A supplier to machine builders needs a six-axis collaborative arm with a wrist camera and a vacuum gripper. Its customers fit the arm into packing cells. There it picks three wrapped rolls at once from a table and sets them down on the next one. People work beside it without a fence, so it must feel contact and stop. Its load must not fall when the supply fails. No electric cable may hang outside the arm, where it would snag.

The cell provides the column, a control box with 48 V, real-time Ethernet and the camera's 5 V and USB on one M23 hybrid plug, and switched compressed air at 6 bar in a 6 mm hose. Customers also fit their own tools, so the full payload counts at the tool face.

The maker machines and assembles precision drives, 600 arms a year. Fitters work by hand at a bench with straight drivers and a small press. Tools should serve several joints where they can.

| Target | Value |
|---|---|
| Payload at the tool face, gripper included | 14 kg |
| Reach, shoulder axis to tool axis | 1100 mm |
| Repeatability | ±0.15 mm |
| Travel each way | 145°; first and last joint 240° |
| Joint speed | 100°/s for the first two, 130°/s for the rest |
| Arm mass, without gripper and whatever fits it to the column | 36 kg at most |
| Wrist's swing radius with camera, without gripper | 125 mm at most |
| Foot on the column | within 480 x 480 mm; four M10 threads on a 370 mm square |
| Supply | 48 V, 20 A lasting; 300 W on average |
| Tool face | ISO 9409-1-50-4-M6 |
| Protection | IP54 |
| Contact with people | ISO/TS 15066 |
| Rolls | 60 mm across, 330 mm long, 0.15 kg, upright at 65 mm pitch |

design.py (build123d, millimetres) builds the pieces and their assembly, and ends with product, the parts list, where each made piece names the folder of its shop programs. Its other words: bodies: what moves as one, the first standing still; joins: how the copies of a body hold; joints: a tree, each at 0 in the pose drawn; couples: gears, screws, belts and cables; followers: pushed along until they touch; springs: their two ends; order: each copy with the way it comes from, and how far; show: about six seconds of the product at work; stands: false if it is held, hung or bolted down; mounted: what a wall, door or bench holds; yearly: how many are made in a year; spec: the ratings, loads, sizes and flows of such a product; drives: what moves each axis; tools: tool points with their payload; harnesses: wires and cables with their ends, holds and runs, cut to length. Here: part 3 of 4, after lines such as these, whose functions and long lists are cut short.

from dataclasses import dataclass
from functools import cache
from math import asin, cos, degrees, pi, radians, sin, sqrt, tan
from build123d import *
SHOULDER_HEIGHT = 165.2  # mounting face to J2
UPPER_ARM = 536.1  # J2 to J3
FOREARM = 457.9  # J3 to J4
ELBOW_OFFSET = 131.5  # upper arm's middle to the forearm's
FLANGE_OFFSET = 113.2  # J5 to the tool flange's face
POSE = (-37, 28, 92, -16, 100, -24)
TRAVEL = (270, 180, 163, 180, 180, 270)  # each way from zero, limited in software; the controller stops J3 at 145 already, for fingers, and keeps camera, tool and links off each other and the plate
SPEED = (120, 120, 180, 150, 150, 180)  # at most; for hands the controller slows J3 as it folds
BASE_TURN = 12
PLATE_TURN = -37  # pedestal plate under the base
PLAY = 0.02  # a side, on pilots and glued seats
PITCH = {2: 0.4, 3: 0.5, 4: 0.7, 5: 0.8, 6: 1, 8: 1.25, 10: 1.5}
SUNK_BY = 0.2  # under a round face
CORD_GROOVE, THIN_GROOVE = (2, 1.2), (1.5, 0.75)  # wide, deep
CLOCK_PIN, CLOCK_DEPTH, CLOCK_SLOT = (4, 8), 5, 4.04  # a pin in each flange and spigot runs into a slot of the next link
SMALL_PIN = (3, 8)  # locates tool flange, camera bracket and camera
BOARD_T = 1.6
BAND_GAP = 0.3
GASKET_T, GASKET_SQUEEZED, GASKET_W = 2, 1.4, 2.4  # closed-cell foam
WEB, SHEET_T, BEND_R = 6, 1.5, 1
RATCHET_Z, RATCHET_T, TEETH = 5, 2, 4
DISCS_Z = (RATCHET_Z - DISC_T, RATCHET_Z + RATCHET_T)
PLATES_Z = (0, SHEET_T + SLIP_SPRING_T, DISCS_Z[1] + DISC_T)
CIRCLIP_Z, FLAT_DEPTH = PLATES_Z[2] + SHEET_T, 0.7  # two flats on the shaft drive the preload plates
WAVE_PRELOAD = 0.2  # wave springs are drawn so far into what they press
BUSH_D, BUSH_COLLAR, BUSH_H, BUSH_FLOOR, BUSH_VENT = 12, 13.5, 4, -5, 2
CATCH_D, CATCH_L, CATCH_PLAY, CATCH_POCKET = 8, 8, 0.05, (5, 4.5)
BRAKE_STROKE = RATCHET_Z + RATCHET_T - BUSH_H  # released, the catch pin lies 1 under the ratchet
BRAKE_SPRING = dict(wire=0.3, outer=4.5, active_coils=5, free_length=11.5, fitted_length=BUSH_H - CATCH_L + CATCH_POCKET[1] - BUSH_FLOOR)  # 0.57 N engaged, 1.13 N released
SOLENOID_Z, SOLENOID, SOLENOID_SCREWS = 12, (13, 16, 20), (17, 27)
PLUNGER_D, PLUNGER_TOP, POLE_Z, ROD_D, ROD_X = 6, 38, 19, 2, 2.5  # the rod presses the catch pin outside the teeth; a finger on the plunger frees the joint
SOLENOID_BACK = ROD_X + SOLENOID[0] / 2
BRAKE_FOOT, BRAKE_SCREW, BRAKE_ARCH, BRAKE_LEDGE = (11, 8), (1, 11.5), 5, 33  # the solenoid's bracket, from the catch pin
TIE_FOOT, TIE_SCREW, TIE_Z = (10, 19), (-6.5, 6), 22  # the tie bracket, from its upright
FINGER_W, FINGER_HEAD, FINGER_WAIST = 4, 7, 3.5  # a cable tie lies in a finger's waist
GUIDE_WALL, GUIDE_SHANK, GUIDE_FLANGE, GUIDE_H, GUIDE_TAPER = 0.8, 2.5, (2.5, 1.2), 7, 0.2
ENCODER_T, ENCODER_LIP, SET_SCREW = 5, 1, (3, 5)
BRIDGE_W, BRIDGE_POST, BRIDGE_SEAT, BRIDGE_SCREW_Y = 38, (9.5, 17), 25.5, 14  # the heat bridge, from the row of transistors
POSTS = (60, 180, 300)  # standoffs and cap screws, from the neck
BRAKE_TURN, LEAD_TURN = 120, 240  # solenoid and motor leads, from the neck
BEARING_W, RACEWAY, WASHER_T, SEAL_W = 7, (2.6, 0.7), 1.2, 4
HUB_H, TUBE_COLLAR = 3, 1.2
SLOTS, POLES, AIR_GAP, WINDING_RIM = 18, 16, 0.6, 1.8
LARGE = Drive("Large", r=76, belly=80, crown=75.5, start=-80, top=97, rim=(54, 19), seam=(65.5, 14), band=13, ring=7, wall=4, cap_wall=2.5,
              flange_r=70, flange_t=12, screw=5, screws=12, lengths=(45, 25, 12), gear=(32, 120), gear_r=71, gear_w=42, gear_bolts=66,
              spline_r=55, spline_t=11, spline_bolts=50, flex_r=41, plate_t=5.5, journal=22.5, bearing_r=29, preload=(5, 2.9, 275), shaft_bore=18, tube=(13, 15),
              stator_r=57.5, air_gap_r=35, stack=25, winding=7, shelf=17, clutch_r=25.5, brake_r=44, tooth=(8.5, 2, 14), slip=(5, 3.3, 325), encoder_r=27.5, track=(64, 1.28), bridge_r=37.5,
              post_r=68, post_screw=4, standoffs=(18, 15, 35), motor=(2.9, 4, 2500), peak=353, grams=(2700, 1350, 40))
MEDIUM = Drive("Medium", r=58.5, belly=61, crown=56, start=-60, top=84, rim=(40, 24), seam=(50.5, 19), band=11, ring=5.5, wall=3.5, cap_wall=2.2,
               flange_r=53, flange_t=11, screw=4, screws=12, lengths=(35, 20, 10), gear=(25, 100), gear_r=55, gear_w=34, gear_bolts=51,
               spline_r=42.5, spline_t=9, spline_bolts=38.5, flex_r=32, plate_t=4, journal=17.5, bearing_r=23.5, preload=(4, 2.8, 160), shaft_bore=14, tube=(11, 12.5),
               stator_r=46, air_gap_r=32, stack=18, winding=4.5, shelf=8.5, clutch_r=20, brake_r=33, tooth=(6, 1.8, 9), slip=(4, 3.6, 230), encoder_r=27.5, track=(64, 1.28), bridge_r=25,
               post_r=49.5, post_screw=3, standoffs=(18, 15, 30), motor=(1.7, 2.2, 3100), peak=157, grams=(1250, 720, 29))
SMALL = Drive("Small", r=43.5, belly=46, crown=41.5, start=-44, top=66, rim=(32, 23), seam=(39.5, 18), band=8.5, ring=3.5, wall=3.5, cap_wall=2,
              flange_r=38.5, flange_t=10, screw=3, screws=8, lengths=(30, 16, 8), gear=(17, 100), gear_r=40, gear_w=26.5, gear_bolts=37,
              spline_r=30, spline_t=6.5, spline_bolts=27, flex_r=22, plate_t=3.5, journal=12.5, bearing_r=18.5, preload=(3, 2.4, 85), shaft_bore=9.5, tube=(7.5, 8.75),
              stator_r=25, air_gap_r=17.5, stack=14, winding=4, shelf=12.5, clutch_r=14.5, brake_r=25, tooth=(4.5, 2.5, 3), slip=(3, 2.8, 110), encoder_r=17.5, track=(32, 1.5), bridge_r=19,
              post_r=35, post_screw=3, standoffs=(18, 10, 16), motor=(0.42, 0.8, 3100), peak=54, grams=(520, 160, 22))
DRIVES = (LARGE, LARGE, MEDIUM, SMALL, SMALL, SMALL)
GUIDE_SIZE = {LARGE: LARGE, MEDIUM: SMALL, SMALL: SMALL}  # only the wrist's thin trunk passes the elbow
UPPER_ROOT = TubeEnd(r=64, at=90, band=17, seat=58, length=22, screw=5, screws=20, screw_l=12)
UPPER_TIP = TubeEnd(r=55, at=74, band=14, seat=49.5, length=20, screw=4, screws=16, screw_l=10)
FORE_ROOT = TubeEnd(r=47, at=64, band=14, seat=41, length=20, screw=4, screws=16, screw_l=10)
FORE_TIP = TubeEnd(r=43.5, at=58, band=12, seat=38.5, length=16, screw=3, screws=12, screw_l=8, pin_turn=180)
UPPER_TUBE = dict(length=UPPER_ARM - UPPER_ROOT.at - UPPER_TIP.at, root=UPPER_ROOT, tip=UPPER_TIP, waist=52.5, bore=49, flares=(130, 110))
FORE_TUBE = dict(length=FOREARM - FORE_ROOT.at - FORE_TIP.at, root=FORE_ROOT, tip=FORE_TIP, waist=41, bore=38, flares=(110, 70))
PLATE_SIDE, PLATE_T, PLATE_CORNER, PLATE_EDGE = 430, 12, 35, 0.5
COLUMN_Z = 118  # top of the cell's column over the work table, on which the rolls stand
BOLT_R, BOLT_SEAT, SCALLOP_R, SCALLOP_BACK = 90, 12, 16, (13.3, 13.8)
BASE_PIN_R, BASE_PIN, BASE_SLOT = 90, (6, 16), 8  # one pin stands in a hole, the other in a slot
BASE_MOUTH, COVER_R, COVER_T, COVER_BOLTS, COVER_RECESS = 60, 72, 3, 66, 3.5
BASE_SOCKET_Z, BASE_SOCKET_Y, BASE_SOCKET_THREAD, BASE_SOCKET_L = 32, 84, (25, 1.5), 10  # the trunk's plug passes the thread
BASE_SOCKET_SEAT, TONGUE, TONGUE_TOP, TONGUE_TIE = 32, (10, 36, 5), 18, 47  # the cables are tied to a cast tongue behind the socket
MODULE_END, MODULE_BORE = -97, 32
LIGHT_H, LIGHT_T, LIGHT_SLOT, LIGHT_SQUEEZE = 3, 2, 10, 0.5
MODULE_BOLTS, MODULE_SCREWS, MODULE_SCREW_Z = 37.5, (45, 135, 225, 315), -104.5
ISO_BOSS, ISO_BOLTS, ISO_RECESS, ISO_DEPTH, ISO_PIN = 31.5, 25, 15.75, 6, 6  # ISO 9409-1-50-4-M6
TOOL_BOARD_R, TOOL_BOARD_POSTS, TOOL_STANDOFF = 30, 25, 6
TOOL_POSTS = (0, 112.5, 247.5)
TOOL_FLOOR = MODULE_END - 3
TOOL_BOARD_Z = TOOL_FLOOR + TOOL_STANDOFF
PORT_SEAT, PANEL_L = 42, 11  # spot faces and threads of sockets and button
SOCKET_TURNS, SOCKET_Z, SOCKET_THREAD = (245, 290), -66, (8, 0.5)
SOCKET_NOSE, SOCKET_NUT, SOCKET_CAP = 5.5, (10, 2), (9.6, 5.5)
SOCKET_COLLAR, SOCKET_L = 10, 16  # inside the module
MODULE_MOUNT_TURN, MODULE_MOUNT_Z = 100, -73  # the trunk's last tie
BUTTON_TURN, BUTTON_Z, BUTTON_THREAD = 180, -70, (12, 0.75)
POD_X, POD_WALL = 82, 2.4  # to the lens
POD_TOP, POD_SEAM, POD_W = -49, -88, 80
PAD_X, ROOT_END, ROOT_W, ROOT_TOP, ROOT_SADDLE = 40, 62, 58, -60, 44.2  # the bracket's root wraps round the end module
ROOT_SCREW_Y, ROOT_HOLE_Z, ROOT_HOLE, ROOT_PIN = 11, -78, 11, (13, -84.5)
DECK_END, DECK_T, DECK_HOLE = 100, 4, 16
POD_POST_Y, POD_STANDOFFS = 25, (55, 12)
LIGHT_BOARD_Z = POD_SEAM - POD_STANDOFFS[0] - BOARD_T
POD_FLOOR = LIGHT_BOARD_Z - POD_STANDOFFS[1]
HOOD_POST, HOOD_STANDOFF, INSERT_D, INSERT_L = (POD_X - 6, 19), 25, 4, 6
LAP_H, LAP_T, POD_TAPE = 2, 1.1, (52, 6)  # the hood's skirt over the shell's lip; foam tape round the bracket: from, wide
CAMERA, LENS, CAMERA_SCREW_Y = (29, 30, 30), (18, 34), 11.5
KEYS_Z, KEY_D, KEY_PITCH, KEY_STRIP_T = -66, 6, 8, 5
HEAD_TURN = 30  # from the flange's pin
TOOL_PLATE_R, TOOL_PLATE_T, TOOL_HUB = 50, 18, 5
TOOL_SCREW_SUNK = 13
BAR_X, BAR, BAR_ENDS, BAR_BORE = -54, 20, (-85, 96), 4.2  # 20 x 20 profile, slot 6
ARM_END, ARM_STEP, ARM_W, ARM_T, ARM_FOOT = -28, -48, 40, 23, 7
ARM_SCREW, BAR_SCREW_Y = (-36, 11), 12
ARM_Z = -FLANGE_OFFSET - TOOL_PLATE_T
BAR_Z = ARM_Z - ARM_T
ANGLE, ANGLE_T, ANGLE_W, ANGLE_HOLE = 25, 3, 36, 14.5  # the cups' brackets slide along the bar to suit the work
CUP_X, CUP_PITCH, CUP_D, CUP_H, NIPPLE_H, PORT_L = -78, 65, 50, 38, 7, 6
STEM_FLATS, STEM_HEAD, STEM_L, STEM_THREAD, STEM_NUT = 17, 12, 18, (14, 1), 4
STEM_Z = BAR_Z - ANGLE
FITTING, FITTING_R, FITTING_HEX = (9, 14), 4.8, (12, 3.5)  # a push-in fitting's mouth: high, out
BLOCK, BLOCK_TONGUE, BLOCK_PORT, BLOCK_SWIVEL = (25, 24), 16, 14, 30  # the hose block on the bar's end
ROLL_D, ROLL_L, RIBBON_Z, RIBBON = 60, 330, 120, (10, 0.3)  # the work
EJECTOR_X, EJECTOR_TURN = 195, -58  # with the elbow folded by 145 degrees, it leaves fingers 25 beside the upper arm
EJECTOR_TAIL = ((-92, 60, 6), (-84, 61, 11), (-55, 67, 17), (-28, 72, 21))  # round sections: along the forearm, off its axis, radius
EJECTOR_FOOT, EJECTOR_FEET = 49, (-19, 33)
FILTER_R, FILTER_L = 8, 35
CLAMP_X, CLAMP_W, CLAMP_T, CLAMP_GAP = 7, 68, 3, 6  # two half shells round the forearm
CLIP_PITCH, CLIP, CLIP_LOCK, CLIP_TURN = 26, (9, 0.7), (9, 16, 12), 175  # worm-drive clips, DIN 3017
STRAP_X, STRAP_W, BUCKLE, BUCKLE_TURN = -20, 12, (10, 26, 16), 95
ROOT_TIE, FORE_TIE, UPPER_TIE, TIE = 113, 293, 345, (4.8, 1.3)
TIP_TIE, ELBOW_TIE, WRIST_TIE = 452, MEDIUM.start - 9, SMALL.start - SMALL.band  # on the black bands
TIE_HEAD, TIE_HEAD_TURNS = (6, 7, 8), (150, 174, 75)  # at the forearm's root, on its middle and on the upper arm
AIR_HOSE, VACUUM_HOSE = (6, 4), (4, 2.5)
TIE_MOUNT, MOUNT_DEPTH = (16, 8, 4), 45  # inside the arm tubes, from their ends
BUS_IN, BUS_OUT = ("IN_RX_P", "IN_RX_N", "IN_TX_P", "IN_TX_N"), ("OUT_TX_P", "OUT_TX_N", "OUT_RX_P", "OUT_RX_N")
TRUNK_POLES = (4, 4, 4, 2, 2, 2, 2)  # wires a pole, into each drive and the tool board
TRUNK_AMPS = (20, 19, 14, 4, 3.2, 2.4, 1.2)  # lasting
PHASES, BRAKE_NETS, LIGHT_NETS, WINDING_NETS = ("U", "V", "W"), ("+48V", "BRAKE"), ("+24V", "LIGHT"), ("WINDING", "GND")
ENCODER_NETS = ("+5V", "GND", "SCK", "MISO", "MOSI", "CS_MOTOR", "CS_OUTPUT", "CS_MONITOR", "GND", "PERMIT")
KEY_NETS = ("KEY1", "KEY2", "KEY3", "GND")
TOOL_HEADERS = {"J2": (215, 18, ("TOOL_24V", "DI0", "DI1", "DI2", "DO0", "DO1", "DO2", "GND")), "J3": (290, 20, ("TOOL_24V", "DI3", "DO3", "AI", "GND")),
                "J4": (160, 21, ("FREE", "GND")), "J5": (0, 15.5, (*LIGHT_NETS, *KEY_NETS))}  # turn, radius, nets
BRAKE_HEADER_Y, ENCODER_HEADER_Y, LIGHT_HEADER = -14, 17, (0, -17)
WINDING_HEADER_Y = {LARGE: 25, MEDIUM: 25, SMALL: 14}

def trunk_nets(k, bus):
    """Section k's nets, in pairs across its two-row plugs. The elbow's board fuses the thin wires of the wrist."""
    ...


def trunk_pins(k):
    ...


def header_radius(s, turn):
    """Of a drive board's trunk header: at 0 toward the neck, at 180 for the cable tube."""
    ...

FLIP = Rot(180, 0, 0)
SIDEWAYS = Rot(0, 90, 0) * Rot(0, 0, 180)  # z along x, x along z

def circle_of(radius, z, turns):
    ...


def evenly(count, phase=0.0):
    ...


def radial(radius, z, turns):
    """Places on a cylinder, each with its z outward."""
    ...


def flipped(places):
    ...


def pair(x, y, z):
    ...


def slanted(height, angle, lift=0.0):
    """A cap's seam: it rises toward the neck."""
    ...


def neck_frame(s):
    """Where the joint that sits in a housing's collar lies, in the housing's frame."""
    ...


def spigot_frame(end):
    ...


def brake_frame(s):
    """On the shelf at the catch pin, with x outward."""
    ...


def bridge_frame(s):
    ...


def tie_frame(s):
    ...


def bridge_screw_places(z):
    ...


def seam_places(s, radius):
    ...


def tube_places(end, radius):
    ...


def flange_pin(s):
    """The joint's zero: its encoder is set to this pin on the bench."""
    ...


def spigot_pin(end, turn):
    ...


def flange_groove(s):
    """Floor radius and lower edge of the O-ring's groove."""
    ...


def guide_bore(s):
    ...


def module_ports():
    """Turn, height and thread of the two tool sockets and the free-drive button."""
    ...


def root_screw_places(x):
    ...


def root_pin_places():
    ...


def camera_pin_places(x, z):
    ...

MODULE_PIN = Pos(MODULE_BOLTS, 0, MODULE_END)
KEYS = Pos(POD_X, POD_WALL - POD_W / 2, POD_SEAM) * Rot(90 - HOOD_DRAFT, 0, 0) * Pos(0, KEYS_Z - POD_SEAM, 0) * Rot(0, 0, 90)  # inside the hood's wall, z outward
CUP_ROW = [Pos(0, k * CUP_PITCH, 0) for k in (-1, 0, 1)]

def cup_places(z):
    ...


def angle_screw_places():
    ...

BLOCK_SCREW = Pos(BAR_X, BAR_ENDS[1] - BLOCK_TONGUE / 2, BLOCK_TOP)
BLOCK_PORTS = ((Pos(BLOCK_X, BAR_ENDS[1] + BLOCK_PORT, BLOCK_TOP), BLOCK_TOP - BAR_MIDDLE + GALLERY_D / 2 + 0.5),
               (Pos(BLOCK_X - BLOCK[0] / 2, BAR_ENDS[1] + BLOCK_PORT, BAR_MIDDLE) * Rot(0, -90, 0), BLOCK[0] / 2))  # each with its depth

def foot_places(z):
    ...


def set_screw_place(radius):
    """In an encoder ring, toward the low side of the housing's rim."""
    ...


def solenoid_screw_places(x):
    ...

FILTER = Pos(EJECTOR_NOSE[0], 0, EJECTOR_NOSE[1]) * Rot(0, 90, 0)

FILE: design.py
def make_ribbon():
    with BuildPart() as ribbon:
        with BuildSketch():
            Circle(ROLL_D / 2 + RIBBON[1])
            with Locations(*[Pos(ROLL_D / 2, 0) * Rot(0, 0, turn) * Pos(11.5, 0) for turn in (-55, 55)]):  # the bow
                Ellipse(12, 4)
                Ellipse(12 - RIBBON[1], 4 - RIBBON[1], mode=Mode.SUBTRACT)
            Circle(ROLL_D / 2 + RIBBON[1])
            Circle(ROLL_D / 2, mode=Mode.SUBTRACT)
        extrude(amount=RIBBON[0])
    return ribbon.part


# ================================================================ frames: each joint's housing, and its output flange
BASE = Pos(0, 0, COLUMN_Z + PLATE_T) * Rot(0, 0, BASE_TURN)
F1 = BASE * Pos(0, 0, SHOULDER_HEIGHT)
H1 = F1 * Rot(0, 0, POSE[0])
F2 = H1 * neck_frame(LARGE)
H2 = F2 * Rot(0, 0, POSE[1])
H3 = H2 * Pos(UPPER_ARM, 0, 0) * Rot(0, 0, 180)
F3 = H3 * Rot(0, 0, POSE[2] - 180)
BEND = F3 * Pos(0, 0, -ELBOW_OFFSET)
H4 = BEND * Pos(FOREARM, 0, 0) * Rot(0, 180, 0)
F4 = H4 * Rot(0, 0, POSE[3])
H5 = F4 * neck_frame(SMALL).inverse()
F5 = H5 * Rot(0, 0, POSE[4])
H6 = F5 * neck_frame(SMALL).inverse()
F6 = H6 * Rot(0, 0, POSE[5])
HEAD = F6 * Rot(0, 0, HEAD_TURN)
EJECTOR = BEND * Pos(EJECTOR_X, 0, 0) * Rot(EJECTOR_TURN, 0, 0)
HOUSINGS, FLANGES = (H1, H2, H3, H4, H5, H6), (F1, F2, F3, F4, F5, F6)
LINKS = ("base", "shoulder", "upper arm", "forearm", "wrist 1", "wrist 2", "end module")
CASTINGS = ("Shoulder housing", "Upper arm housing", "Elbow housing", "Forearm housing", "Wrist housing", "Wrist housing")
HOUSING_LINK = (LINKS[1], LINKS[2], *LINKS[2:6])  # J1 and J2 stand on their flanges
FLANGE_LINK = (LINKS[0], LINKS[1], *LINKS[3:7])
X, Y, Z, DOWNWARD = (1, 0, 0), (0, 1, 0), (0, 0, 1), (0, 0, -1)

PLACES, GUIDES, bodies = {}, [], {link: [] for link in LINKS}
joins, joints, couples, drives, followers, springs = [], [], [], [], [], []


def spot(frame, x=0.0, y=0.0, z=0.0):
    return [round(v, 4) for v in (frame * Pos(x, y, z)).position]


def way(frame, direction=Z):
    return [round(v, 7) for v in (frame * Pos(*direction)).position - frame.position]


def place(piece, body, *places):
    """Books copies of a piece on a body, and gives their names."""
    before = len(PLACES.setdefault(piece, []))
    names = [f"{piece}-{before + k + 1}" for k in range(len(places))]
    PLACES[piece] += places
    bodies.setdefault(body, []).extend(names)
    return names


def put(names, frame=None, direction=Z, travel=40):
    return {"put": list(names), "from": way(frame, direction), "travel": travel} if frame else {"put": list(names)}


def group(name, steps, frame, direction, travel, **more):
    return [{"group": name, "steps": steps}, put([f"@{name}"], frame, direction, travel) | more]


def fit(piece, body, frame, places, travel=40):
    """Places copies that all go in along their own z, as one step."""
    return put(place(piece, body, *[frame * at for at in places]), frame * places[0], Z, travel)


def fit_each(piece, body, frame, places):
    return [fit(piece, body, frame, [at], 20) for at in places]


def stretched(names):
    # Ties are wound round; bands and O-rings are stretched over the link before its seam closes, and slid into place
    return {"put": names, "in_place": "wound"}


def pressed_pins(piece, body, into, frame, places, depth):
    """Dowels that stand so deep in their holes."""
    step = fit(piece, body, frame, [at * Pos(0, 0, -depth) for at in places], 15)
    joins.extend([pin, into, "press"] for pin in step["put"])
    return step


def brake_steps(j):
    """Catch pin, slip clutch and solenoid of joint j. The brake is drawn released, as it is while the robot runs."""
    s, H, link, motor = DRIVES[j], HOUSINGS[j], HOUSING_LINK[j], f"J{j + 1} motor"
    at, shelf = H * brake_frame(s), H * Pos(0, 0, s.shelf)
    ratchet_body, pin_body, rod_body = (f"J{j + 1} brake {part}" for part in ("ratchet", "pin", "rod"))
    plates = place(f"{s.name} preload plate", motor, *[shelf * Pos(0, 0, z) for z in PLATES_Z])
    discs = place(f"{s.name} slip disc", motor, *[shelf * Pos(0, 0, z) for z in DISCS_Z])
    wave = place(f"{s.name} slip spring", motor, shelf * Pos(0, 0, SHEET_T - WAVE_PRELOAD / 2))
    ratchet, clip = place(f"{s.name} ratchet", ratchet_body, shelf * Pos(0, 0, RATCHET_Z)), place(f"{s.name} circlip", motor, shelf * Pos(0, 0, CIRCLIP_Z))
    bush, coil, catch = place("Brake bush", link, at), place("Brake spring", link, at * Pos(0, 0, BUSH_FLOOR)), place("Catch pin", pin_body, at * Pos(0, 0, BUSH_H - CATCH_L))
    solenoid, rod = place("Brake solenoid", link, at * Pos(ROD_X, 0, 0)), place("Solenoid plunger", rod_body, at * Pos(ROD_X, 0, 0))
    joins.append([*bush, of_casting(j), "press"])
    joints.extend([
        {"name": ratchet_body, "type": "hinge", "on": motor, "moves": ratchet_body, "at": spot(shelf, 0, 0, RATCHET_Z + RATCHET_T / 2), "axis": way(H), "holds_by": [discs[0], *ratchet]},
        {"name": rod_body, "type": "slide", "on": link, "moves": rod_body, "at": spot(at, ROD_X, 0, SOLENOID_SCREWS[1]), "axis": way(H), "range": [0, BRAKE_STROKE]},
        {"name": pin_body, "type": "slide", "on": link, "moves": pin_body, "at": spot(at), "axis": way(H), "range": [0, BRAKE_STROKE]}])
    followers.append({"joint": pin_body, "between": [*catch, *rod], "toward": 1})
    springs.append({"copy": coil[0], "from": [link, spot(at, 0, 0, BUSH_FLOOR)], "to": [pin_body, spot(at, 0, 0, BUSH_FLOOR + BRAKE_SPRING["fitted_length"])]})
    drives.append({"joint": rod_body, "by": [*solenoid, *rod], "rated": 2, "peak": 4, "speed": 50})
    release = [put(place("Solenoid bracket", link, at * Pos(SOLENOID_BACK, 0, 0))), put(solenoid + rod, H), fit("Solenoid screw", link, at, solenoid_screw_places(SOLENOID_BACK + SHEET_T), 15)]
    stack = [*bush, *coil, *catch, plates[0], *wave, plates[1], discs[0], *ratchet, discs[1], plates[2], *clip]
    return [*[put([copy], H, Z, 80) for copy in stack], *group(f"J{j + 1} solenoid", release, H, Z, 80), fit("Brake screw", link, at, pair(*BRAKE_SCREW, SHEET_T), 80)]


def encoder_steps(j, ring, body, z, seat):
    """A ring and the set screw that bears on its shaft."""
    at = HOUSINGS[j] * Pos(0, 0, z)
    return [fit(f"{DRIVES[j].name} {ring} encoder ring", body, at, [Pos()], 80), fit("Encoder screw", body, at, [set_screw_place(seat + SET_SCREW[1])], 20)]


def bridge_steps(j):
    s, link, at = DRIVES[j], HOUSING_LINK[j], HOUSINGS[j] * bridge_frame(DRIVES[j])
    steps = [fit("Heat bridge", link, at, [Pos()], 80), fit("Bridge screw", link, at, bridge_screw_places(BRIDGE_SEAT), 80), fit("Gap pad", link, at, [Pos(0, 0, s.drive_board_z - s.shelf)])]
    joins.append([*steps[2]["put"], *steps[0]["put"], "glue"])  # the pad is self-adhesive
    return steps


def of_casting(j):
    return f"{CASTINGS[j]}-{CASTINGS[:j + 1].count(CASTINGS[j])}"


def drive_steps(j):
    """Joint j in its housing, from the stator to the drive board."""
    s, name, H, F, link, out = DRIVES[j], f"J{j + 1}", HOUSINGS[j], FLANGES[j], HOUSING_LINK[j], FLANGE_LINK[j]
    motor, far = f"{name} motor", s.top - s.face

    def own(piece, body, frame, z=0.0):
        return place(f"{s.name} {piece}", body, frame * Pos(0, 0, z))

    housing = place(CASTINGS[j], link, H)
    stator, windings, rotor = own("stator", link, H), own("windings", link, H), own("rotor", motor, H)
    shaft, plate, seal = own("input shaft", motor, H), own("input plate", link, H), own("lip seal", link, H, s.seal_z)
    rear = own("bearing outer ring", link, H, s.rear_bearing_z) + own("bearing inner ring", motor, H, s.rear_bearing_z)
    front = own("bearing outer ring", out, F, s.spline_z - BEARING_W) + own("bearing inner ring", motor, H, s.spline_z - BEARING_W)
    cam, hat, spline = own("wave generator", motor, H), own("flexspline", link, H), own("circular spline", out, F)
    gear = cam + hat + spline + own("roller inner ring", out, F) + own("roller outer ring", link, H)
    flange, tube = own("output flange", out, F), own("cable tube", out, F)
    board, bush = own("drive board", link, H, s.drive_board_z), own("tube bush", out, F * FLIP, HUB_H + TUBE_COLLAR - s.face)
    GUIDES.extend(place(f"{GUIDE_SIZE[s].name} cable guide", link, H * Pos(0, 0, s.drive_board_z + BOARD_T)))
    joins.extend([[*bush, *tube, "glue"], [GUIDES[j], *board, "glue"]])
    # The bearings are pressed onto the shaft by their inner rings; the outer rings slide, and the wave washer preloads both against the input plate's shoulder.
    # It presses harder than the wave generator pushes back while the drive lowers or brakes its load.
    joins.extend([[*stator, *housing, "glue"], [*rotor, *shaft, "glue"], [*tube, *flange, "press"], [*cam, *shaft, "press"], [rear[1], *shaft, "press"], [front[1], *shaft, "press"], [*seal, *plate, "press"]])
    joints.insert(j, {"name": name, "type": "hinge", "on": LINKS[j], "moves": LINKS[j + 1], "at": spot(H, 0, 0, (s.roller_z + s.gear_top) / 2), "axis": way(H),
                      "range": [-TRAVEL[j] - POSE[j], TRAVEL[j] - POSE[j]]})
    joints.append({"name": motor, "type": "hinge", "on": link, "moves": motor, "at": spot(H, 0, 0, s.rear_bearing_z), "axis": way(H)})
    # The flexspline stands and the circular spline turns, with the motor, at one more than the gear's ratio.
    sense, driven = (1, spline) if link == LINKS[j] else (-1, hat)
    couples.append({"follows": motor, "drive": name, "ratio": sense * (s.gear[1] + 1), "between": [*cam, *driven], "unit": True})
    drives.insert(j, {"joint": name, "by": [*stator, *rotor], "rated": s.rated, "peak": s.peak, "speed": SPEED[j], "brake": True})
    cartridge = [put(shaft), put(rear, H, Z, far), put(plate, H, Z, far), put(seal, H, Z, far), put(rotor, H, Z, far),
                 put(own("plate O-ring", link, H, s.gear_top + THIN_GROOVE[1] / 2), H, DOWNWARD, far), put(gear, H, DOWNWARD, far), put(front, H, DOWNWARD, far)]
    output = [put(flange), pressed_pins("Clocking pin", out, *flange, F, [flange_pin(s)], CLOCK_DEPTH), put(tube, H, DOWNWARD, far), put(bush, H, DOWNWARD),
              put(own("wave washer", out, F, s.spline_z - BEARING_W - WASHER_T), H, Z, far), stretched(own("flange O-ring", out, F, flange_groove(s)[1] + CORD_GROOVE[0] / 2))]
    levels = (s.shelf, s.encoder_board_z + BOARD_T, s.drive_board_z + BOARD_T)
    posts = [fit(f"Standoff M{s.post_screw}x{length}", link, H, circle_of(s.post_r, z, POSTS), 80) for length, z in zip(s.standoffs, levels)]
    return [put(housing), put(stator + windings, H, DOWNWARD, far), *group(f"{name} cartridge", cartridge, H, DOWNWARD, far),
            fit(f"{s.name} gear screw", link, H, flipped(circle_of(s.gear_bolts, s.roller_z, evenly(s.screws, 0.5))), 70),
            *group(f"{name} output", output, H, DOWNWARD, far),
            fit(f"{s.name} spline screw", out, F, flipped(circle_of(s.spline_bolts, s.spline_screw_z, evenly(s.screws)))),
            fit("Tie bracket", link, H, [tie_frame(s)], 80), fit("Brake screw", link, H * tie_frame(s), pair(*TIE_SCREW, SHEET_T), 80),
            *brake_steps(j), *encoder_steps(j, "motor", motor, s.motor_ring_z, s.shaft_end - FLAT_DEPTH),
            posts[0], put(own("encoder board", link, H, s.encoder_board_z), H, Z, 80), *encoder_steps(j, "output", out, s.output_ring_z, s.tube[1] - PLAY),
            *(bridge_steps(j) if s is not SMALL else []), posts[1], put(board, H, Z, 80), put([GUIDES[j]], H), posts[2]]


def seam_ring(j):
    return put(place(f"{DRIVES[j].name} seam ring", FLANGE_LINK[j], FLANGES[j]), FLANGES[j], Z, 25)


def seam_steps(j):
    """Screws from the collar into the output flange, and the band over them."""
    s, F, link = DRIVES[j], FLANGES[j], FLANGE_LINK[j]
    return [*fit_each(f"Seam screw M{s.screw}", link, F, seam_places(s, s.collar_r - SUNK_BY)), stretched(place(f"{s.name} band", link, F * Pos(0, 0, s.start - s.band)))]


def spigot_step(end, link, casting, frame):
    return pressed_pins("Clocking pin", link, casting, frame * spigot_frame(end), [spigot_pin(end, end.pin_turn)], CLOCK_DEPTH)


def tube_steps(end, band, link, frame):
    frame = frame * spigot_frame(end)
    return [*fit_each(f"Seam screw M{end.screw}", link, frame, tube_places(end, end.collar_r - SUNK_BY)), stretched(place(band, link, frame * Pos(0, 0, BAND_GAP / 2)))]


def arm_tube(name, link, frame, tube):
    """The tube with two tie mounts stuck into it."""
    copy, root = place(name, link, frame * spigot_frame(tube["root"])), tube["root"].at
    mounts = place("Tie mount", link, *[frame * Pos(root + x, 0, tube["bore"]) * FLIP for x in (MOUNT_DEPTH, tube["length"] - MOUNT_DEPTH)])
    joins.extend([mount, *copy, "glue"] for mount in mounts)
    steps = [{"put": [mount], "path": [way(frame, (0, 0, -10)), way(frame, (side * 2 * MOUNT_DEPTH, 0, 0))]} for mount, side in zip(mounts, (-1, 1))]
    return group(name.lower(), [put(copy), *steps], frame, X, 40)


def cap_steps(j):
    s, H, link = DRIVES[j], HOUSINGS[j], HOUSING_LINK[j]
    gasket, ring = place(f"{s.name} cap gasket", link, H * slanted(*s.rim, GASKET_SQUEEZED - GASKET_T).location), place(f"{s.name} cap ring", link, H)
    cap = place(f"{s.name} cap", link, H)
    joins.extend([[*ring, *cap, "glue"], [*gasket, *ring, "glue"]])  # the gasket is self-adhesive; all three come off as one
    return [*group(f"J{j + 1} cap", [put(cap), put(ring, H, DOWNWARD), put(gasket, H, DOWNWARD)], H, Z, 80),
            fit(f"Button screw M{s.post_screw}", link, H, circle_of(s.post_r, s.cap_seat + s.cap_wall, POSTS), 20)]


def base_steps():
    """The base stays open below until J1 is on and its cables are threaded and tied."""
    cover = BASE * Pos(0, 0, COVER_RECESS) * FLIP
    return [put(place("Base", "base", BASE)), fit("Base socket", "base", BASE, radial(BASE_SOCKET_Y, BASE_SOCKET_Z, [90])),
            seam_ring(0), *group("J1", drive_steps(0), H1, Z, 35), *seam_steps(0),
            fit("Base cover", "base", cover, [Pos()]), fit("Seam screw M3", "base", cover, circle_of(COVER_BOLTS, COVER_T - SUNK_BY, evenly(4)))]


def socket_steps(piece, turn):
    link, at = LINKS[6], F6 * radial(PORT_SEAT, SOCKET_Z, [turn])[0]
    return [put(place(piece, link, at), at, DOWNWARD, 20) | {"path": [way(at, (0, 0, -20)), way(F6, (0, 0, -40))]},
            fit("Socket nut", link, at, [Pos()], 15), fit("Socket cap", link, at, [Pos(0, 0, SOCKET_NUT[1])], 15)]

def module_steps():
    link = LINKS[6]
    module, mount = place("End module", link, F6), F6 * radial(MODULE_BORE - PLAY, MODULE_MOUNT_Z, [MODULE_MOUNT_TURN])[0] * FLIP
    stuck = {"put": place("Tie mount", link, mount), "path": [way(mount, (0, 0, 10)), way(F6, (0, 0, -40))]}
    joins.append([*stuck["put"], *module, "glue"])
    return [put(module), seam_ring(5), stuck, *socket_steps("Digital socket", SOCKET_TURNS[0]), *socket_steps("Analogue socket", SOCKET_TURNS[1]),
            *fit_each("Free button", link, F6, radial(PORT_SEAT, BUTTON_Z, [BUTTON_TURN])),
            *[pressed_pins("Locating pin", link, *module, F6, places, SMALL_PIN[1] / 2) for places in ([MODULE_PIN * FLIP], root_pin_places())]]


def end_steps():
    """Camera pod and tool flange. The end module stays open until its cables are tied."""
    link, deck = LINKS[6], POD_SEAM + DECK_T
    hood, shell, keys = place("Camera hood", link, F6), place("Camera shell", link, F6), place("Key strip", link, F6 * KEYS)
    window = place("Camera window", link, F6 * Pos(POD_X, 0, POD_FLOOR))
    inserts = place("Hood insert", link, *[F6 * at for at in flipped(pair(*HOOD_POST, deck + HOOD_STANDOFF))])
    bracket, tape = place("Camera bracket", link, F6), place("Pod tape", link, F6)
    camera, pins = place("Camera", link, F6 * Pos(POD_X, 0, POD_SEAM)), fit("Locating pin", link, F6, camera_pin_places(POD_X, deck - SMALL_PIN[1]), 15)
    joins.extend([[*window, *shell, "glue"], [*keys, *hood, "glue"], [*tape, *bracket, "glue"], *[[pin, *camera, "glue"] for pin in pins["put"]]])
    joins.extend([insert, *hood, "overmould"] for insert in inserts)  # their knurl is left off
    flange = [put(place("Tool flange", link, F6)), fit(f"Standoff M3x{TOOL_STANDOFF}", link, F6, circle_of(TOOL_BOARD_POSTS, TOOL_FLOOR, TOOL_POSTS)),
              fit("Tool board", link, F6, [Pos(0, 0, TOOL_BOARD_Z)]), fit("Board screw", link, F6, circle_of(TOOL_BOARD_POSTS, TOOL_BOARD_Z + BOARD_T, TOOL_POSTS)),
              fit("Light ring", link, F6, [Pos(0, 0, MODULE_END - LIGHT_SQUEEZE / 2)])]
    return [put(bracket, F6, X), stretched(tape), fit("Bracket screw", link, F6, root_screw_places(ROOT_END), 50),
            *group("camera", [put(camera), pins], F6, DOWNWARD, 40), fit("Button screw M3", link, F6, pair(POD_X, CAMERA_SCREW_Y, deck), 15),
            *group("tool flange", flange, F6, DOWNWARD, 40), fit("Flange screw", link, F6, flipped(circle_of(MODULE_BOLTS, MODULE_SCREW_Z, MODULE_SCREWS))),
            *group("hood", [put(inserts), put(hood, F6), put(keys, F6 * KEYS, DOWNWARD, 6) | {"path": [way(F6 * KEYS, (0, 0, -6)), way(F6, (0, 0, -40))]},
                            fit(f"Standoff M3x{HOOD_STANDOFF}", link, F6, flipped(pair(*HOOD_POST, deck + HOOD_STANDOFF)))], F6, Z, 30, path=[way(F6, (0, 0, LAP_H)), way(F6, (70, 0, 0))]),
            fit("Button screw M3", link, F6, flipped(pair(*HOOD_POST, POD_SEAM)), 80),
            fit(f"Standoff M3x{POD_STANDOFFS[0]}", link, F6, flipped(pair(POD_X, POD_POST_Y, POD_SEAM)), 80),
            put(place("Light board", link, F6 * Pos(POD_X, 0, LIGHT_BOARD_Z)), F6, DOWNWARD),
            fit(f"Standoff M3x{POD_STANDOFFS[1]}", link, F6, flipped(pair(POD_X, POD_POST_Y, LIGHT_BOARD_Z))),
            *group("shell", [put(shell), put(window, F6, Z, 80)], F6, DOWNWARD, 80), fit("Button screw M3", link, F6, flipped(pair(POD_X, POD_POST_Y, POD_FLOOR - POD_WALL)))]


CUP_FITTINGS = [at * FLIP * Rot(0, 0, 90) for at in cup_places(STEM_Z + STEM_L)]
BLOCK_ELBOWS = [port * Rot(0, 0, turn - 90) for (port, _), turn in zip(BLOCK_PORTS, (0, BLOCK_SWIVEL))]


def head_steps():
    link, plate = LINKS[6], place("Tool plate", LINKS[6], HEAD)
    pin = pressed_pins("Dowel pin", link, "Tool flange-1", F6, [Pos(-ISO_BOLTS, 0, -FLANGE_OFFSET) * FLIP], BASE_PIN[1] / 2)  # m6 in H7
    cups, angle_screws = [HEAD * at for at in cup_places(STEM_Z - STEM_HEAD)], [at * screw for at in CUP_ROW for screw in angle_screw_places()]
    nuts = [at * Pos(0, 0, -ANGLE_T) for at in (*angle_screws, BLOCK_SCREW)] + pair(BAR_X, BAR_SCREW_Y, BAR_Z)
    bar = [put(place("Cup bar", link, HEAD)), *[put(place("Slot nut", link, HEAD * at), HEAD, Y, BAR_ENDS[1] - at.position.Y + BAR) for at in sorted(nuts, key=lambda at: at.position.Y)],
           put(place("Cup bracket", link, *[HEAD * at for at in CUP_ROW]), HEAD, (-1, 0, 0)), fit("Button screw M5", link, HEAD, angle_screws),
           fit("Tool arm", link, HEAD, [Pos()]), fit("Bar screw", link, HEAD, pair(BAR_X, BAR_SCREW_Y, BAR_Z + ARM_FOOT)),
           fit("Cup stem", link, HEAD, cup_places(STEM_Z)), fit("Stem nut", link, HEAD, flipped(cup_places(STEM_Z + ANGLE_T))),
           fit("Hose elbow", link, HEAD, CUP_FITTINGS[:1]), fit("Hose tee", link, HEAD, CUP_FITTINGS[1:]),
           *group("hose block", [put(place("Hose block", link, HEAD)), *fit_each("Hose elbow", link, HEAD, BLOCK_ELBOWS)], HEAD, Z, 40), fit("Button screw M5", link, HEAD, [BLOCK_SCREW])]
    return [pin, put(plate, HEAD, DOWNWARD, 30), fit("Tool screw", link, F6, flipped(circle_of(ISO_BOLTS, ARM_Z + TOOL_SCREW_SUNK, evenly(4, 0.5)))),
            *group("cup bar", bar, HEAD, DOWNWARD, 40), fit("Arm screw", link, HEAD, flipped(pair(*ARM_SCREW, BAR_Z)), 60),
            *[put(place("Cup nipple", link, at) + place("Suction cup", link, at), at) for at in cups], stretched(place("Plate tie", link, HEAD * Pos(0, 0, ARM_Z + 1)))]


def ejector_steps():
    """The ejector is screwed to its saddle; two steel clips draw saddle and shell onto the forearm."""
    link = LINKS[3]
    unit = [put(place("Vacuum ejector", link, EJECTOR)), fit("Vacuum filter", link, EJECTOR, [FILTER]), put(place("Clamp saddle", link, EJECTOR), EJECTOR, DOWNWARD),
            fit("Button screw M4", link, EJECTOR, flipped(foot_places(EJECTOR_FOOT - CLAMP_T)), 60)]
    clips = place("Clamp clip", link, *[EJECTOR * Pos(CLAMP_X + side * CLIP_PITCH / 2, 0, 0) * Rot(CLIP_TURN, 0, 0) * SIDEWAYS for side in (-1, 1)])
    joins.extend([half, clip, "clamp"] for half in ("Clamp saddle-1", "Clamp shell-1") for clip in clips)
    joins.extend([tie, other, "tie"] for tie, others in (("Ejector strap-1", ("Clamp shell-1", "Vacuum ejector-1")), ("Forearm tie-1", ("Forearm tube-1", "Vacuum filter-1"))) for other in others)
    return [*group("ejector", unit, EJECTOR, Z, 60), put(place("Clamp shell", link, EJECTOR * FLIP), EJECTOR, DOWNWARD, 60), {"put": clips, "in_place": "opened"},
            stretched(place("Ejector strap", link, EJECTOR * Pos(STRAP_X, 0, 0) * SIDEWAYS)),
            stretched(place("Forearm tie", link, EJECTOR * Pos(FORE_TIE + TIE[0] / 2 - EJECTOR_X, 0, 0) * SIDEWAYS))]


bolts = [BASE * at for at in circle_of(BOLT_R, BOLT_SEAT, evenly(4, 0.5))]
order = [
    put(place("Pedestal plate", "base", Pos(0, 0, COLUMN_Z) * Rot(0, 0, BASE_TURN + PLATE_TURN))),
    fit("Dowel pin", "base", BASE, circle_of(BASE_PIN_R, -BASE_PIN[1] / 2, evenly(2))),
    *group("base", base_steps(), BASE, Z, 30),
    *[{"put": place(piece, "base", at * Pos(0, 0, z)), "path": [way(at, (0, 0, 35)), way(at, (50, 0, 0))]} for at in bolts for piece, z in (("Base washer", 0), ("Base bolt", 2))],
    seam_ring(1), *group("J2", [*drive_steps(1), spigot_step(UPPER_ROOT, LINKS[2], of_casting(1), H2)], H2, Z, 30), *seam_steps(1),
    *arm_tube("Upper arm tube", LINKS[2], H2, UPPER_TUBE), *tube_steps(UPPER_ROOT, "Upper root band", LINKS[2], H2),
    *group("J3", [*drive_steps(2), spigot_step(UPPER_TIP, LINKS[2], of_casting(2), H3)], H2, X, 30), *tube_steps(UPPER_TIP, "Upper tip band", LINKS[2], H3),
    *group("elbow", [put(place("Elbow bend", LINKS[3], BEND)), spigot_step(FORE_ROOT, LINKS[3], "Elbow bend-1", BEND), seam_ring(2)], F3, DOWNWARD, 30), *seam_steps(2),
    *arm_tube("Forearm tube", LINKS[3], BEND, FORE_TUBE), *tube_steps(FORE_ROOT, "Forearm root band", LINKS[3], BEND),
    *group("J4", [*drive_steps(3), spigot_step(FORE_TIP, LINKS[3], of_casting(3), H4)], BEND, X, 30), *tube_steps(FORE_TIP, "Forearm tip band", LINKS[3], H4),
    *group("J5", [*drive_steps(4), seam_ring(3)], F4, DOWNWARD, 25), *seam_steps(3),
    *group("J6", [*drive_steps(5), seam_ring(4)], F5, DOWNWARD, 25), *seam_steps(4),
    *group("end module", module_steps(), F6, DOWNWARD, 25), *seam_steps(5), *end_steps(),
    *[step for j in range(6) for step in cap_steps(j)],
    *head_steps(),
    *ejector_steps(),
    # a spare tie, which holds no hose
    stretched(place("Forearm root tie", LINKS[3], BEND * Pos(ROOT_TIE, 0, 0) * Rot(TIE_HEAD_TURNS[0], 0, 0) * SIDEWAYS)),
    stretched(place("Upper arm tie", LINKS[2], H2 * Pos(UPPER_TIE, 0, 0) * Rot(TIE_HEAD_TURNS[2], 0, 0) * SIDEWAYS)),
    stretched(place("Upper tip tie", LINKS[2], H2 * Pos(TIP_TIE, 0, 0) * SIDEWAYS)), stretched(place("Elbow tie", LINKS[3], F3 * Pos(0, 0, ELBOW_TIE))),
    *[stretched(place("Wrist tie", FLANGE_LINK[j], FLANGES[j] * Pos(0, 0, WRIST_TIE))) for j in (3, 4, 5)],
    fit("Roll", LINKS[6], HEAD, cup_places(STEM_Z - STEM_HEAD - CUP_H)),
    stretched(place("Ribbon", LINKS[6], *[at * Pos(0, 0, RIBBON_Z) for at in PLACES["Roll"]])),
]
joins += [["Dowel pin-1", "Pedestal plate-1", "press"], ["Dowel pin-2", "Pedestal plate-1", "press"], ["Forearm root tie-1", "Forearm tube-1", "tie"], ["Upper arm tie-1", "Upper arm tube-1", "tie"],
          ["Upper tip tie-1", "Upper tip band-1", "tie"], ["Elbow tie-1", "Medium band-1", "tie"], *[[f"Wrist tie-{k}", f"Small band-{k}", "tie"] for k in (1, 2, 3)],
          ["Plate tie-1", "Tool plate-1", "tie"]]

# 48 V, 20 A lasting and 40 A for seconds: from the control box through the base socket, and from drive board to drive board to the tool board;
# four wires a pole up to the elbow, two beyond. J2 lifts the full load at full speed with 15 A, J3 with 11 A.
# The box limits that current and takes the braking energy; a 5 A fuse on the elbow's board guards the wrist's 6 A plugs. The base socket's shell earths the base.
# 12 V, 0.6 A, 5 V, 0.2 A and 3.3 V, 0.4 A: on each drive board, for the gate drivers, for the encoders, and for controllers and bus chip.
# 24 V, 1.7 A and 3.3 V, 0.3 A: on the tool board, for tool sockets and lights, and for its logic. The tool sockets share 1.5 A behind an electronic fuse that limits at 1.6 A.
# Motors: each on the bridge of its drive board, by its own leads; their thermistors on the encoder board.
# Brake solenoids: on the drive board's two switches in series, with 48 V for 0.1 s while the motor unloads the pin, then chopped to 12 V.
# Encoders: by the encoder lead to the drive board's SPI bus. A second controller on the encoder board can cut gate supply and brake.
# Keys, free-drive button and camera light: on the tool board. EtherCAT: two screened pairs in the trunk.
# Camera: 5 V, 0.25 A and USB from the box, by two wires and a screened pair that run unbroken from the base socket.
# The stop button is on the box's hand unit: the drives stop the arm, the box cuts the 48 V, and all brakes fall in.
# Trunk and camera cable are tied on both sides of each joint, so far apart that they twist by 1.2 degrees a mm at most (1.6 over J6).
# Air, 6 bar: a valve in the cell switches it, and with it the ejector; without air the cups vent through the silencer and let go.
TRUNK_GAUGES, LOOM_D = {4: 18, 2: 22}, {4: 7.5, 2: 5.3}  # by wires a pole
PAIR_D, CAMERA_CABLE_D = 1.6, 3
LOOM_SIDES = (1, -1, -1, -1, 1, -1)  # of guide and tie bracket in each housing; the camera's cable arches over the other side of the board
CAMERA_NETS = ("+5V", "GND", "USB_N", "USB_P", "SCREEN")
LEAD_COLOURS = ("red", "black", "yellow", "green", "blue", "white", "grey", "brown", "orange", "violet")
MOTOR_LEADS = {LARGE: (14, 13.8), MEDIUM: (16, 10), SMALL: (22, 2.5)}  # gauge, lasting amps
LOOM_LENGTHS = (30, 240, 105, 205, 105, 90, 283, 90, 100, 275, 247, 110, 65, 150, 65, 150, 65, 165, 125, 65)  # free, from hold to hold
TAILS_IN, TAILS_OUT = (75, 75, 95, 41, 41, 41, 75), (75, 75, 70, 38, 38, 38)  # from the loom to the trunk's plugs on each board
LEAD_LENGTHS = {LARGE: (110, 45, 22, 55), MEDIUM: (95, 40, 22, 50), SMALL: (70, 34, 16, 45)}  # motor, brake, encoder, thermistor
PORT_LENGTH, POD_LENGTHS = 64, (60, 60, 108)
AIR_LENGTHS = (388, 129, 390, 81)
VACUUM_LENGTHS = (350, 350, 370, 195, 83, 107)
PORT_LEADS = (("Digital socket", SOCKET_L, 24, 1.5), ("Analogue socket", SOCKET_L, 24, 1.5), ("Free button", PANEL_L, 28, 0.01))  # depth, gauge, amps
TWIST_LOOP = ((3, -1, -67), (14, 4, -72), (13, 19, -73))  # the trunk's way round J6's axis in the end module
TOOL_LOOP = ((-19, 16, -72), (-17, 4, -67), (-7, 1, -68))  # lets the tool flange be held off while it is plugged
POD_LOOP = ((-19, 16, -72), (-10, -2, -78), (15, 0, -79), (MODULE_BORE, 2, -80))
# The hoses are tied on both sides of each joint, with a loop for its whole travel. A hold: its turn round the tie, and the hose's slant there
AIR_HOLDS = ((-15, 90), (122, 35), (0, -30))
ELBOW_LOOP = ((504, -49, -95), (576, -54, -122), (631, -8, -100), (604, 50, -62))
WRIST_HOLDS = ((112, -8), (-130, 0), (80, 0))  # behind the wrist
WRIST_LOOPS = (((95, 55, -5), (75, 90, 35), (60, 140, 25), (50, 135, -25), (40, 80, -45)), ((60, -40, -75), (75, -75, -115), (70, -125, -110), (40, -130, -65), (25, -80, -45)), ((55, 90, -10), (65, 135, -45), (100, 125, -90), (115, 70, -95), (80, 30, -70)))
HEAD_WRAP = ((-12, 45, -62), (-14, 45, -90), (22, 42, -103), (48, 3, -107), (49, -24, -116))
PLATE_HOLDS, CUP_HOSES = ((-80, 190), (-170, 180)), (19.8, 37.1, 37.1)


def header(board, ref, **more):
    return {"board": board, "ref": ref, **more}


def outlet(unit, by, at, **more):
    """Where wires or a hose leave a bought unit, along the place's z."""
    return {"on": unit, "by": by, "at": spot(at), "out": way(at), "row": way(at, Y), **more}


def tied(to, at):
    return {"tie": to, "at": spot(at), "along": way(at, X)}


def leads(nets, start, end, gauge, amps, first=1):
    return [[net, f"{start}.{k + 1}", f"{end}.{k + first}", f"AWG{gauge} PTFE {LEAD_COLOURS[k + first - 1]}", amps] for k, net in enumerate(nets)]


def of_joint(j, piece):
    return f"{DRIVES[j].name} {piece}-{DRIVES[:j + 1].count(DRIVES[j])}"


def loom_r(k):
    """Where it holds trunk section k."""
    return LOOM_D[TRUNK_POLES[k]] / 2


def at_guide(j, k):
    s = DRIVES[j]
    return {f"J{j + 1} board": tied(GUIDES[j], HOUSINGS[j] * Pos(0, LOOM_SIDES[j] * (guide_bore(GUIDE_SIZE[s]) - loom_r(k)), s.drive_board_z + BOARD_T + GUIDE_FLANGE[1] + FINGER_WAIST / 2) * SIDEWAYS)}


def at_neck(j, k):
    return {f"J{j + 1} neck": tied(f"Tie bracket-{j + 1}", PLACES["Tie bracket"][j] * Pos(SHEET_T + loom_r(k), LOOM_SIDES[j] * TIE_SCREW[1], TIE_Z) * SIDEWAYS) | {"after": f"Tie bracket-{j + 1}"}}


def at_mount(n, k):
    return {f"mount {n + 1}": tied(f"Tie mount-{n + 1}", PLACES["Tie mount"][n] * Pos(0, 0, TIE_MOUNT[2] + loom_r(k))) | {"after": f"Tie mount-{n + 1}"}}


def over_board(j, x, y):
    """The crest of a cable's arch under a cap."""
    return spot(HOUSINGS[j], x, LOOM_SIDES[j] * y, DRIVES[j].drive_board_z + (18 if DRIVES[j] is SMALL else 31))


def to_guide(j):
    """From a plug on the drive board."""
    return [over_board(j, -header_radius(DRIVES[j], 180) / 2, 3), f"J{j + 1} board"]


def to_neck(j):
    return [over_board(j, DRIVES[j].board_flat - 1, 3), f"J{j + 1} neck"]


def held_runs(course, lengths, braid=True):
    """Holds and runs along a course of holds and points; a braid lies between the first hold and the last."""
    holds, runs, lengths = {}, [["from", lengths[0]]], iter(lengths[1:])
    for station in course:
        runs[-1] += list(station) if isinstance(station, dict) else [station]
        if isinstance(station, dict):
            holds |= station
            runs.append([*station, next(lengths)])
    runs[-1].append("to")
    return {"holds": holds, "runs": [{"via": run, "cover": "braid"} if braid and run in runs[1:-1] else run for run in runs]}


def screened_pair(use, cores, start="from", end="to", skip=0):
    return {"kind": f"2x0.08 screened twisted pair for {use}, torsion robot data cable", "d": PAIR_D, "from": start, "to": end,
            "cores": [[net, str(pin + skip), str(pin), colour, 0.05] for (net, pin), colour in zip(cores, ("white", "blue", "grey"))]}


def trunk_section(k, start, end):
    """Ends, wires and pairs of the section that feeds drive k or, last, the tool board. In the base socket its pins follow the camera's."""
    ends = {start: header(of_joint(k - 1, "drive board"), "J2")} if k else {}
    ends[end] = header(of_joint(k, "drive board") if k < 6 else "Tool board-1", "J1", keyed="white band at the end that feeds")
    rows = [(a if a == b else f"{a}>{b}", int(pin)) for a, b, pin in zip(trunk_nets(k, BUS_OUT), trunk_nets(k, BUS_IN), trunk_pins(k))]
    poles, skip = TRUNK_POLES[k], 0 if k else len(CAMERA_NETS)
    wires = [[net, f"{start}.{pin + skip}", f"{end}.{pin}", f"AWG{TRUNK_GAUGES[poles]} PTFE flex {'black' if net == 'GND' else 'red'}", TRUNK_AMPS[k] / poles] for net, pin in rows[:-6]]
    return {"ends": ends, "wires": wires, "cables": [screened_pair("Ethernet", cores, start, end, skip) for cores in (rows[-6:-3], rows[:-4:-1])]}


def arm_loom():
    """The trunk goes from drive board to drive board; the camera's cable is threaded along with it as the arm grows, and crosses each board between guide and tie bracket.
    The two share one braid, so that they twist as one in the cable tubes and neither winds round the other."""
    tube, arch = [spot(H, 0, 0, s.face - HUB_H) for H, s in zip(HOUSINGS, DRIVES)], [over_board(j, s.board_flat / 2, -15) for j, s in enumerate(DRIVES)]
    tongue = {"tongue": tied("Base-1", BASE * Pos(0, TONGUE_TIE, TONGUE_TOP + loom_r(0)) * Rot(0, 0, 90)) | {"after": "@J1"}}
    module = {"module": tied("Tie mount-5", PLACES["Tie mount"][4] * Pos(0, 0, TIE_MOUNT[2] + loom_r(6)) * Rot(0, 0, 90)) | {"after": "@end module"}}
    pod = {"pod": tied("Camera bracket-1", F6 * Pos(ROOT_END + 6, 2, POD_SEAM + DECK_T + CAMERA_CABLE_D / 2))}
    course = [tongue, *[station for j in (0, 1) for station in (tube[j], at_guide(j, j), arch[j], at_neck(j, j + 1))], at_mount(0, 2), at_mount(1, 2),
              at_neck(2, 2), arch[2], at_guide(2, 3), tube[2], spot(BEND, 20, 0, 15), at_mount(2, 3), at_mount(3, 3),
              *[station for j in (3, 4, 5) for station in (at_neck(j, j), arch[j], at_guide(j, j + 1), tube[j])],
              *[spot(F6, *at) for at in TWIST_LOOP], module, *[spot(F6, *at) for at in POD_LOOP], pod]
    socket = outlet("Base socket-1", "lead", BASE * radial(BASE_SOCKET_Y - BASE_SOCKET_L, BASE_SOCKET_Z - 3, [90])[0] * FLIP, pitch=1)
    loom = {"name": "Trunk and camera cable", "after": "@camera", "ends": {"from": socket, "to": outlet("Camera-1", "JST GH 5", F6 * Pos(POD_X, 0, POD_SEAM))},
            **held_runs(course, LOOM_LENGTHS), "wires": leads(CAMERA_NETS[:2], "from", "to", 26, 0.25), "cables": [screened_pair("USB 2.0", zip(CAMERA_NETS[2:], (3, 4, 5)))]}
    outs = [to_neck(0), to_neck(1), *map(to_guide, range(2, 6))]
    ins = [to_guide(0), to_guide(1), *map(to_neck, range(2, 6)), [*[spot(F6, *at) for at in TOOL_LOOP[::-1]], "module"]]
    loom["runs"] += [[f"J{j + 1} out", length, *outs[j]] for j, length in enumerate(TAILS_OUT)]
    for k, length in enumerate(TAILS_IN):
        end = f"J{k + 1} in" if k < 6 else "tool"
        part = trunk_section(k, f"J{k} out" if k else "from", end)
        loom["ends"] |= part["ends"]
        loom["runs"].append([ins[k][-1], length, *ins[k][-2::-1], end])
        loom["wires"] += part["wires"]
        loom["cables"] += part["cables"]
    return loom


def joint_leads(j):
    s, board, encoder = DRIVES[j], of_joint(j, "drive board"), of_joint(j, "encoder board")
    motor, brake, top = HOUSINGS[j] * Rot(0, 0, LEAD_TURN), HOUSINGS[j] * Rot(0, 0, BRAKE_TURN), s.drive_board_z + BOARD_T
    phases, thermistor = (outlet(of_joint(j, "windings"), "lead", motor * radial(s.stator_r - WINDING_RIM, s.lead_z + share * s.winding, [0])[0], pitch=pitch) for share, pitch in ((0.25, 2.2), (0.75, 0.8)))
    solenoid = outlet(f"Brake solenoid-{j + 1}", "lead", brake * Pos(s.brake_r + ROD_X, -SOLENOID[1] / 2, s.encoder_board_z + 5) * Rot(90, 0, 0), pitch=1.2)
    power = {"fitted_in_place": True, "amps": 16} if s is LARGE else {}  # a screw terminal plug, in its high-current version
    groove = spot(motor, s.lead_r + 2.5, 0, s.shelf)
    rows = (("motor", phases, header(board, "J3", **power), [groove, spot(motor, s.lead_r + 5, 0, s.encoder_board_z)], leads(PHASES, "unit", "drive", *MOTOR_LEADS[s])),
            ("brake", solenoid, header(board, "J4"), [spot(brake, s.board_flat + 4, BRAKE_HEADER_Y, top - 3), spot(brake, s.board_flat, BRAKE_HEADER_Y, top + 10)], leads(BRAKE_NETS, "unit", "drive", 28, 0.13)),
            ("encoder", header(encoder, "J1"), header(board, "J5"), [], leads(ENCODER_NETS, "unit", "drive", 30, 0.2)),
            ("thermistor", thermistor, header(encoder, "J2"), [spot(motor, s.lead_r + 1, 4, s.shelf), spot(motor, s.board_flat + 8, WINDING_HEADER_Y[s] / 2, s.shelf + 5)], leads(WINDING_NETS, "unit", "drive", 30, 0.01)))
    return [{"name": f"J{j + 1} {name} lead", "after": board, "ends": {"unit": unit, "drive": drive}, "runs": [["unit", length, *course, "drive"]], "wires": wires}
            for (name, unit, drive, course, wires), length in zip(rows, LEAD_LENGTHS[s])]


def port_lead(unit, ref, port, depth, gauge, amps):
    """amps: in its first and last wire, the supply."""
    (turn, z, _), wires = port, leads(TOOL_HEADERS[ref][2], "unit", "board", gauge, min(amps, 0.1))
    wires[0][-1] = wires[-1][-1] = amps
    return {"name": f"{unit} lead", "after": "Free button-1", "ends": {"unit": outlet(f"{unit}-1", "lead", F6 * radial(PORT_SEAT - depth, z, [turn])[0] * FLIP, pitch=1), "board": header("Tool board-1", ref)},
            "runs": [["unit", PORT_LENGTH, "board"]], "wires": wires}


def hose(name, size, start, end, lengths, *course):
    return {"name": name, "ends": {"from": start, "to": end}, **held_runs(course, lengths, False), "cables": [{"kind": "black PU hose {}x{}".format(*size), "d": size[0], "from": "from", "to": "to"}]}


def at_tie(piece, k, r, size, turn, slant, name=None):
    """A hose on a tie that lies round radius r."""
    return {name or f"{piece.lower()} {k}": tied(f"{piece}-{k}", PLACES[piece][k - 1] * Rot(0, 0, turn) * Pos(r + TIE[1] + size[0] / 2, 0, TIE[0] / 2) * Rot(slant, 0, 90))}


def mouth(at, turn=0):
    return HEAD * at * radial(FITTING[1], FITTING[0], [turn])[0]


ejector_ports = [outlet("Vacuum ejector-1", "fitting", EJECTOR * Pos(EJECTOR_TAIL[0][0], 0, EJECTOR_TAIL[0][1]) * Rot(0, -90, 0)), outlet("Vacuum filter-1", "fitting", EJECTOR * FILTER * Pos(0, 0, FILTER_L))]
cup_ports = [outlet(unit, "fitting", mouth(*at)) for unit, *at in (("Hose elbow-3", BLOCK_ELBOWS[1]), ("Hose tee-2", CUP_FITTINGS[2]), ("Hose tee-2", CUP_FITTINGS[2], 180),
                                                                  ("Hose tee-1", CUP_FITTINGS[1]), ("Hose tee-1", CUP_FITTINGS[1], 180), ("Hose elbow-1", CUP_FITTINGS[0]))]
harnesses = [
    *[lead for j in range(6) for lead in joint_leads(j)],
    arm_loom(),
    *[port_lead(unit, ref, port, *wires) for (unit, *wires), ref, port in zip(PORT_LEADS, TOOL_HEADERS, module_ports())],
    {"name": "Camera pod", "after": "@camera",
     "ends": {"board": header("Tool board-1", "J5"), "light": header("Light board-1", "J1"), "keys": outlet("Key strip-1", "lead", F6 * KEYS * Pos(0, 0, -KEY_STRIP_T) * Rot(180, 0, 90), pitch=1)},
     "holds": {"fork": {"at": spot(F6, ROOT_END + 4, -2, ROOT_HOLE_Z), "along": way(F6, X)}},
     "runs": [["board", POD_LENGTHS[0], spot(F6, MODULE_BORE, -2, ROOT_HOLE_Z), "fork"], ["fork", POD_LENGTHS[1], spot(F6, POD_X + 5, -2, KEYS_Z), "keys"],
              ["fork", POD_LENGTHS[2], spot(F6, POD_X - 11, -12, ROOT_HOLE_Z + 2), spot(F6, POD_X - 8, -33, POD_SEAM), spot(F6, POD_X - 8, -21, LIGHT_BOARD_Z + 22), "light"]],
     "wires": leads(LIGHT_NETS, "light", "board", 28, 0.08) + leads(KEY_NETS, "keys", "board", 28, 0.01, 3)},
    # from the shoulder the air hose hangs free to the cell's valve; it is cut off there
    hose("Air hose", AIR_HOSE, {"by": "open", "body": LINKS[2], "at": spot(H2, 20, 135, 65), "out": way(H2, (0.8, -0.6, 0))}, ejector_ports[0], AIR_LENGTHS,
         spot(H2, 130, 55, 60), spot(H2, 270, -22, 53), at_tie("Upper arm tie", 1, UPPER_TUBE["waist"], AIR_HOSE, *AIR_HOLDS[0]), at_tie("Upper tip tie", 1, UPPER_TIP.r, AIR_HOSE, *AIR_HOLDS[1]),
         *[spot(H2, *at) for at in ELBOW_LOOP], at_tie("Elbow tie", 1, MEDIUM.r, AIR_HOSE, *AIR_HOLDS[2])),
    hose("Vacuum hose", VACUUM_HOSE, ejector_ports[1], outlet("Hose elbow-2", "fitting", mouth(BLOCK_ELBOWS[0])), VACUUM_LENGTHS,
         *[station for k, (loop, hold) in enumerate(zip(WRIST_LOOPS, WRIST_HOLDS)) for station in (*[spot(HOUSINGS[k + 3], *at) for at in loop], at_tie("Wrist tie", k + 1, SMALL.r, VACUUM_HOSE, *hold))],
         *[spot(F6, *at) for at in HEAD_WRAP], *[at_tie("Plate tie", 1, TOOL_PLATE_R, VACUUM_HOSE, *hold, f"plate {k}") for k, hold in enumerate(PLATE_HOLDS, 1)]),
    *[hose(f"Cup hose {k + 1}", VACUUM_HOSE, *cup_ports[2 * k:2 * k + 2], [length]) for k, length in enumerate(CUP_HOSES)],
]


# ================================================================ list of pieces
GREY, SILVER = "#56585a paint", "#c4c6c8 paint"
CAST, BAR_ALLOY, RUBBER, FOAM, LINING = "aluminium A356", "aluminium 6061-T6", "rubber EPDM", "foam", "phenolic laminate"
PROFILE_ALLOY = "aluminium 6063-T6"
STANDOFFS = sorted({(s.post_screw, length) for s in DRIVES for length in s.standoffs} | {(3, length) for length in (TOOL_STANDOFF, HOOD_STANDOFF, *POD_STANDOFFS)})


def made(names, material, finish, **more):
    return {name: {"folder": name.lower().replace(" ", "_"), "material": material, "finish": finish, **more} for name in names}


def bought(name, material, finish, grams, threads=None, **more):
    return {"bought": name, "material": material, "finish": finish, "grams": round(grams, 1), **({"threads": threads} if threads else {}), **more}


def thread(at, d, length, male=False, pitch=None):
    return {"male": male, "d": d, "pitch": pitch or PITCH[d], "from": spot(at), "to": spot(at, 0, 0, -length)}
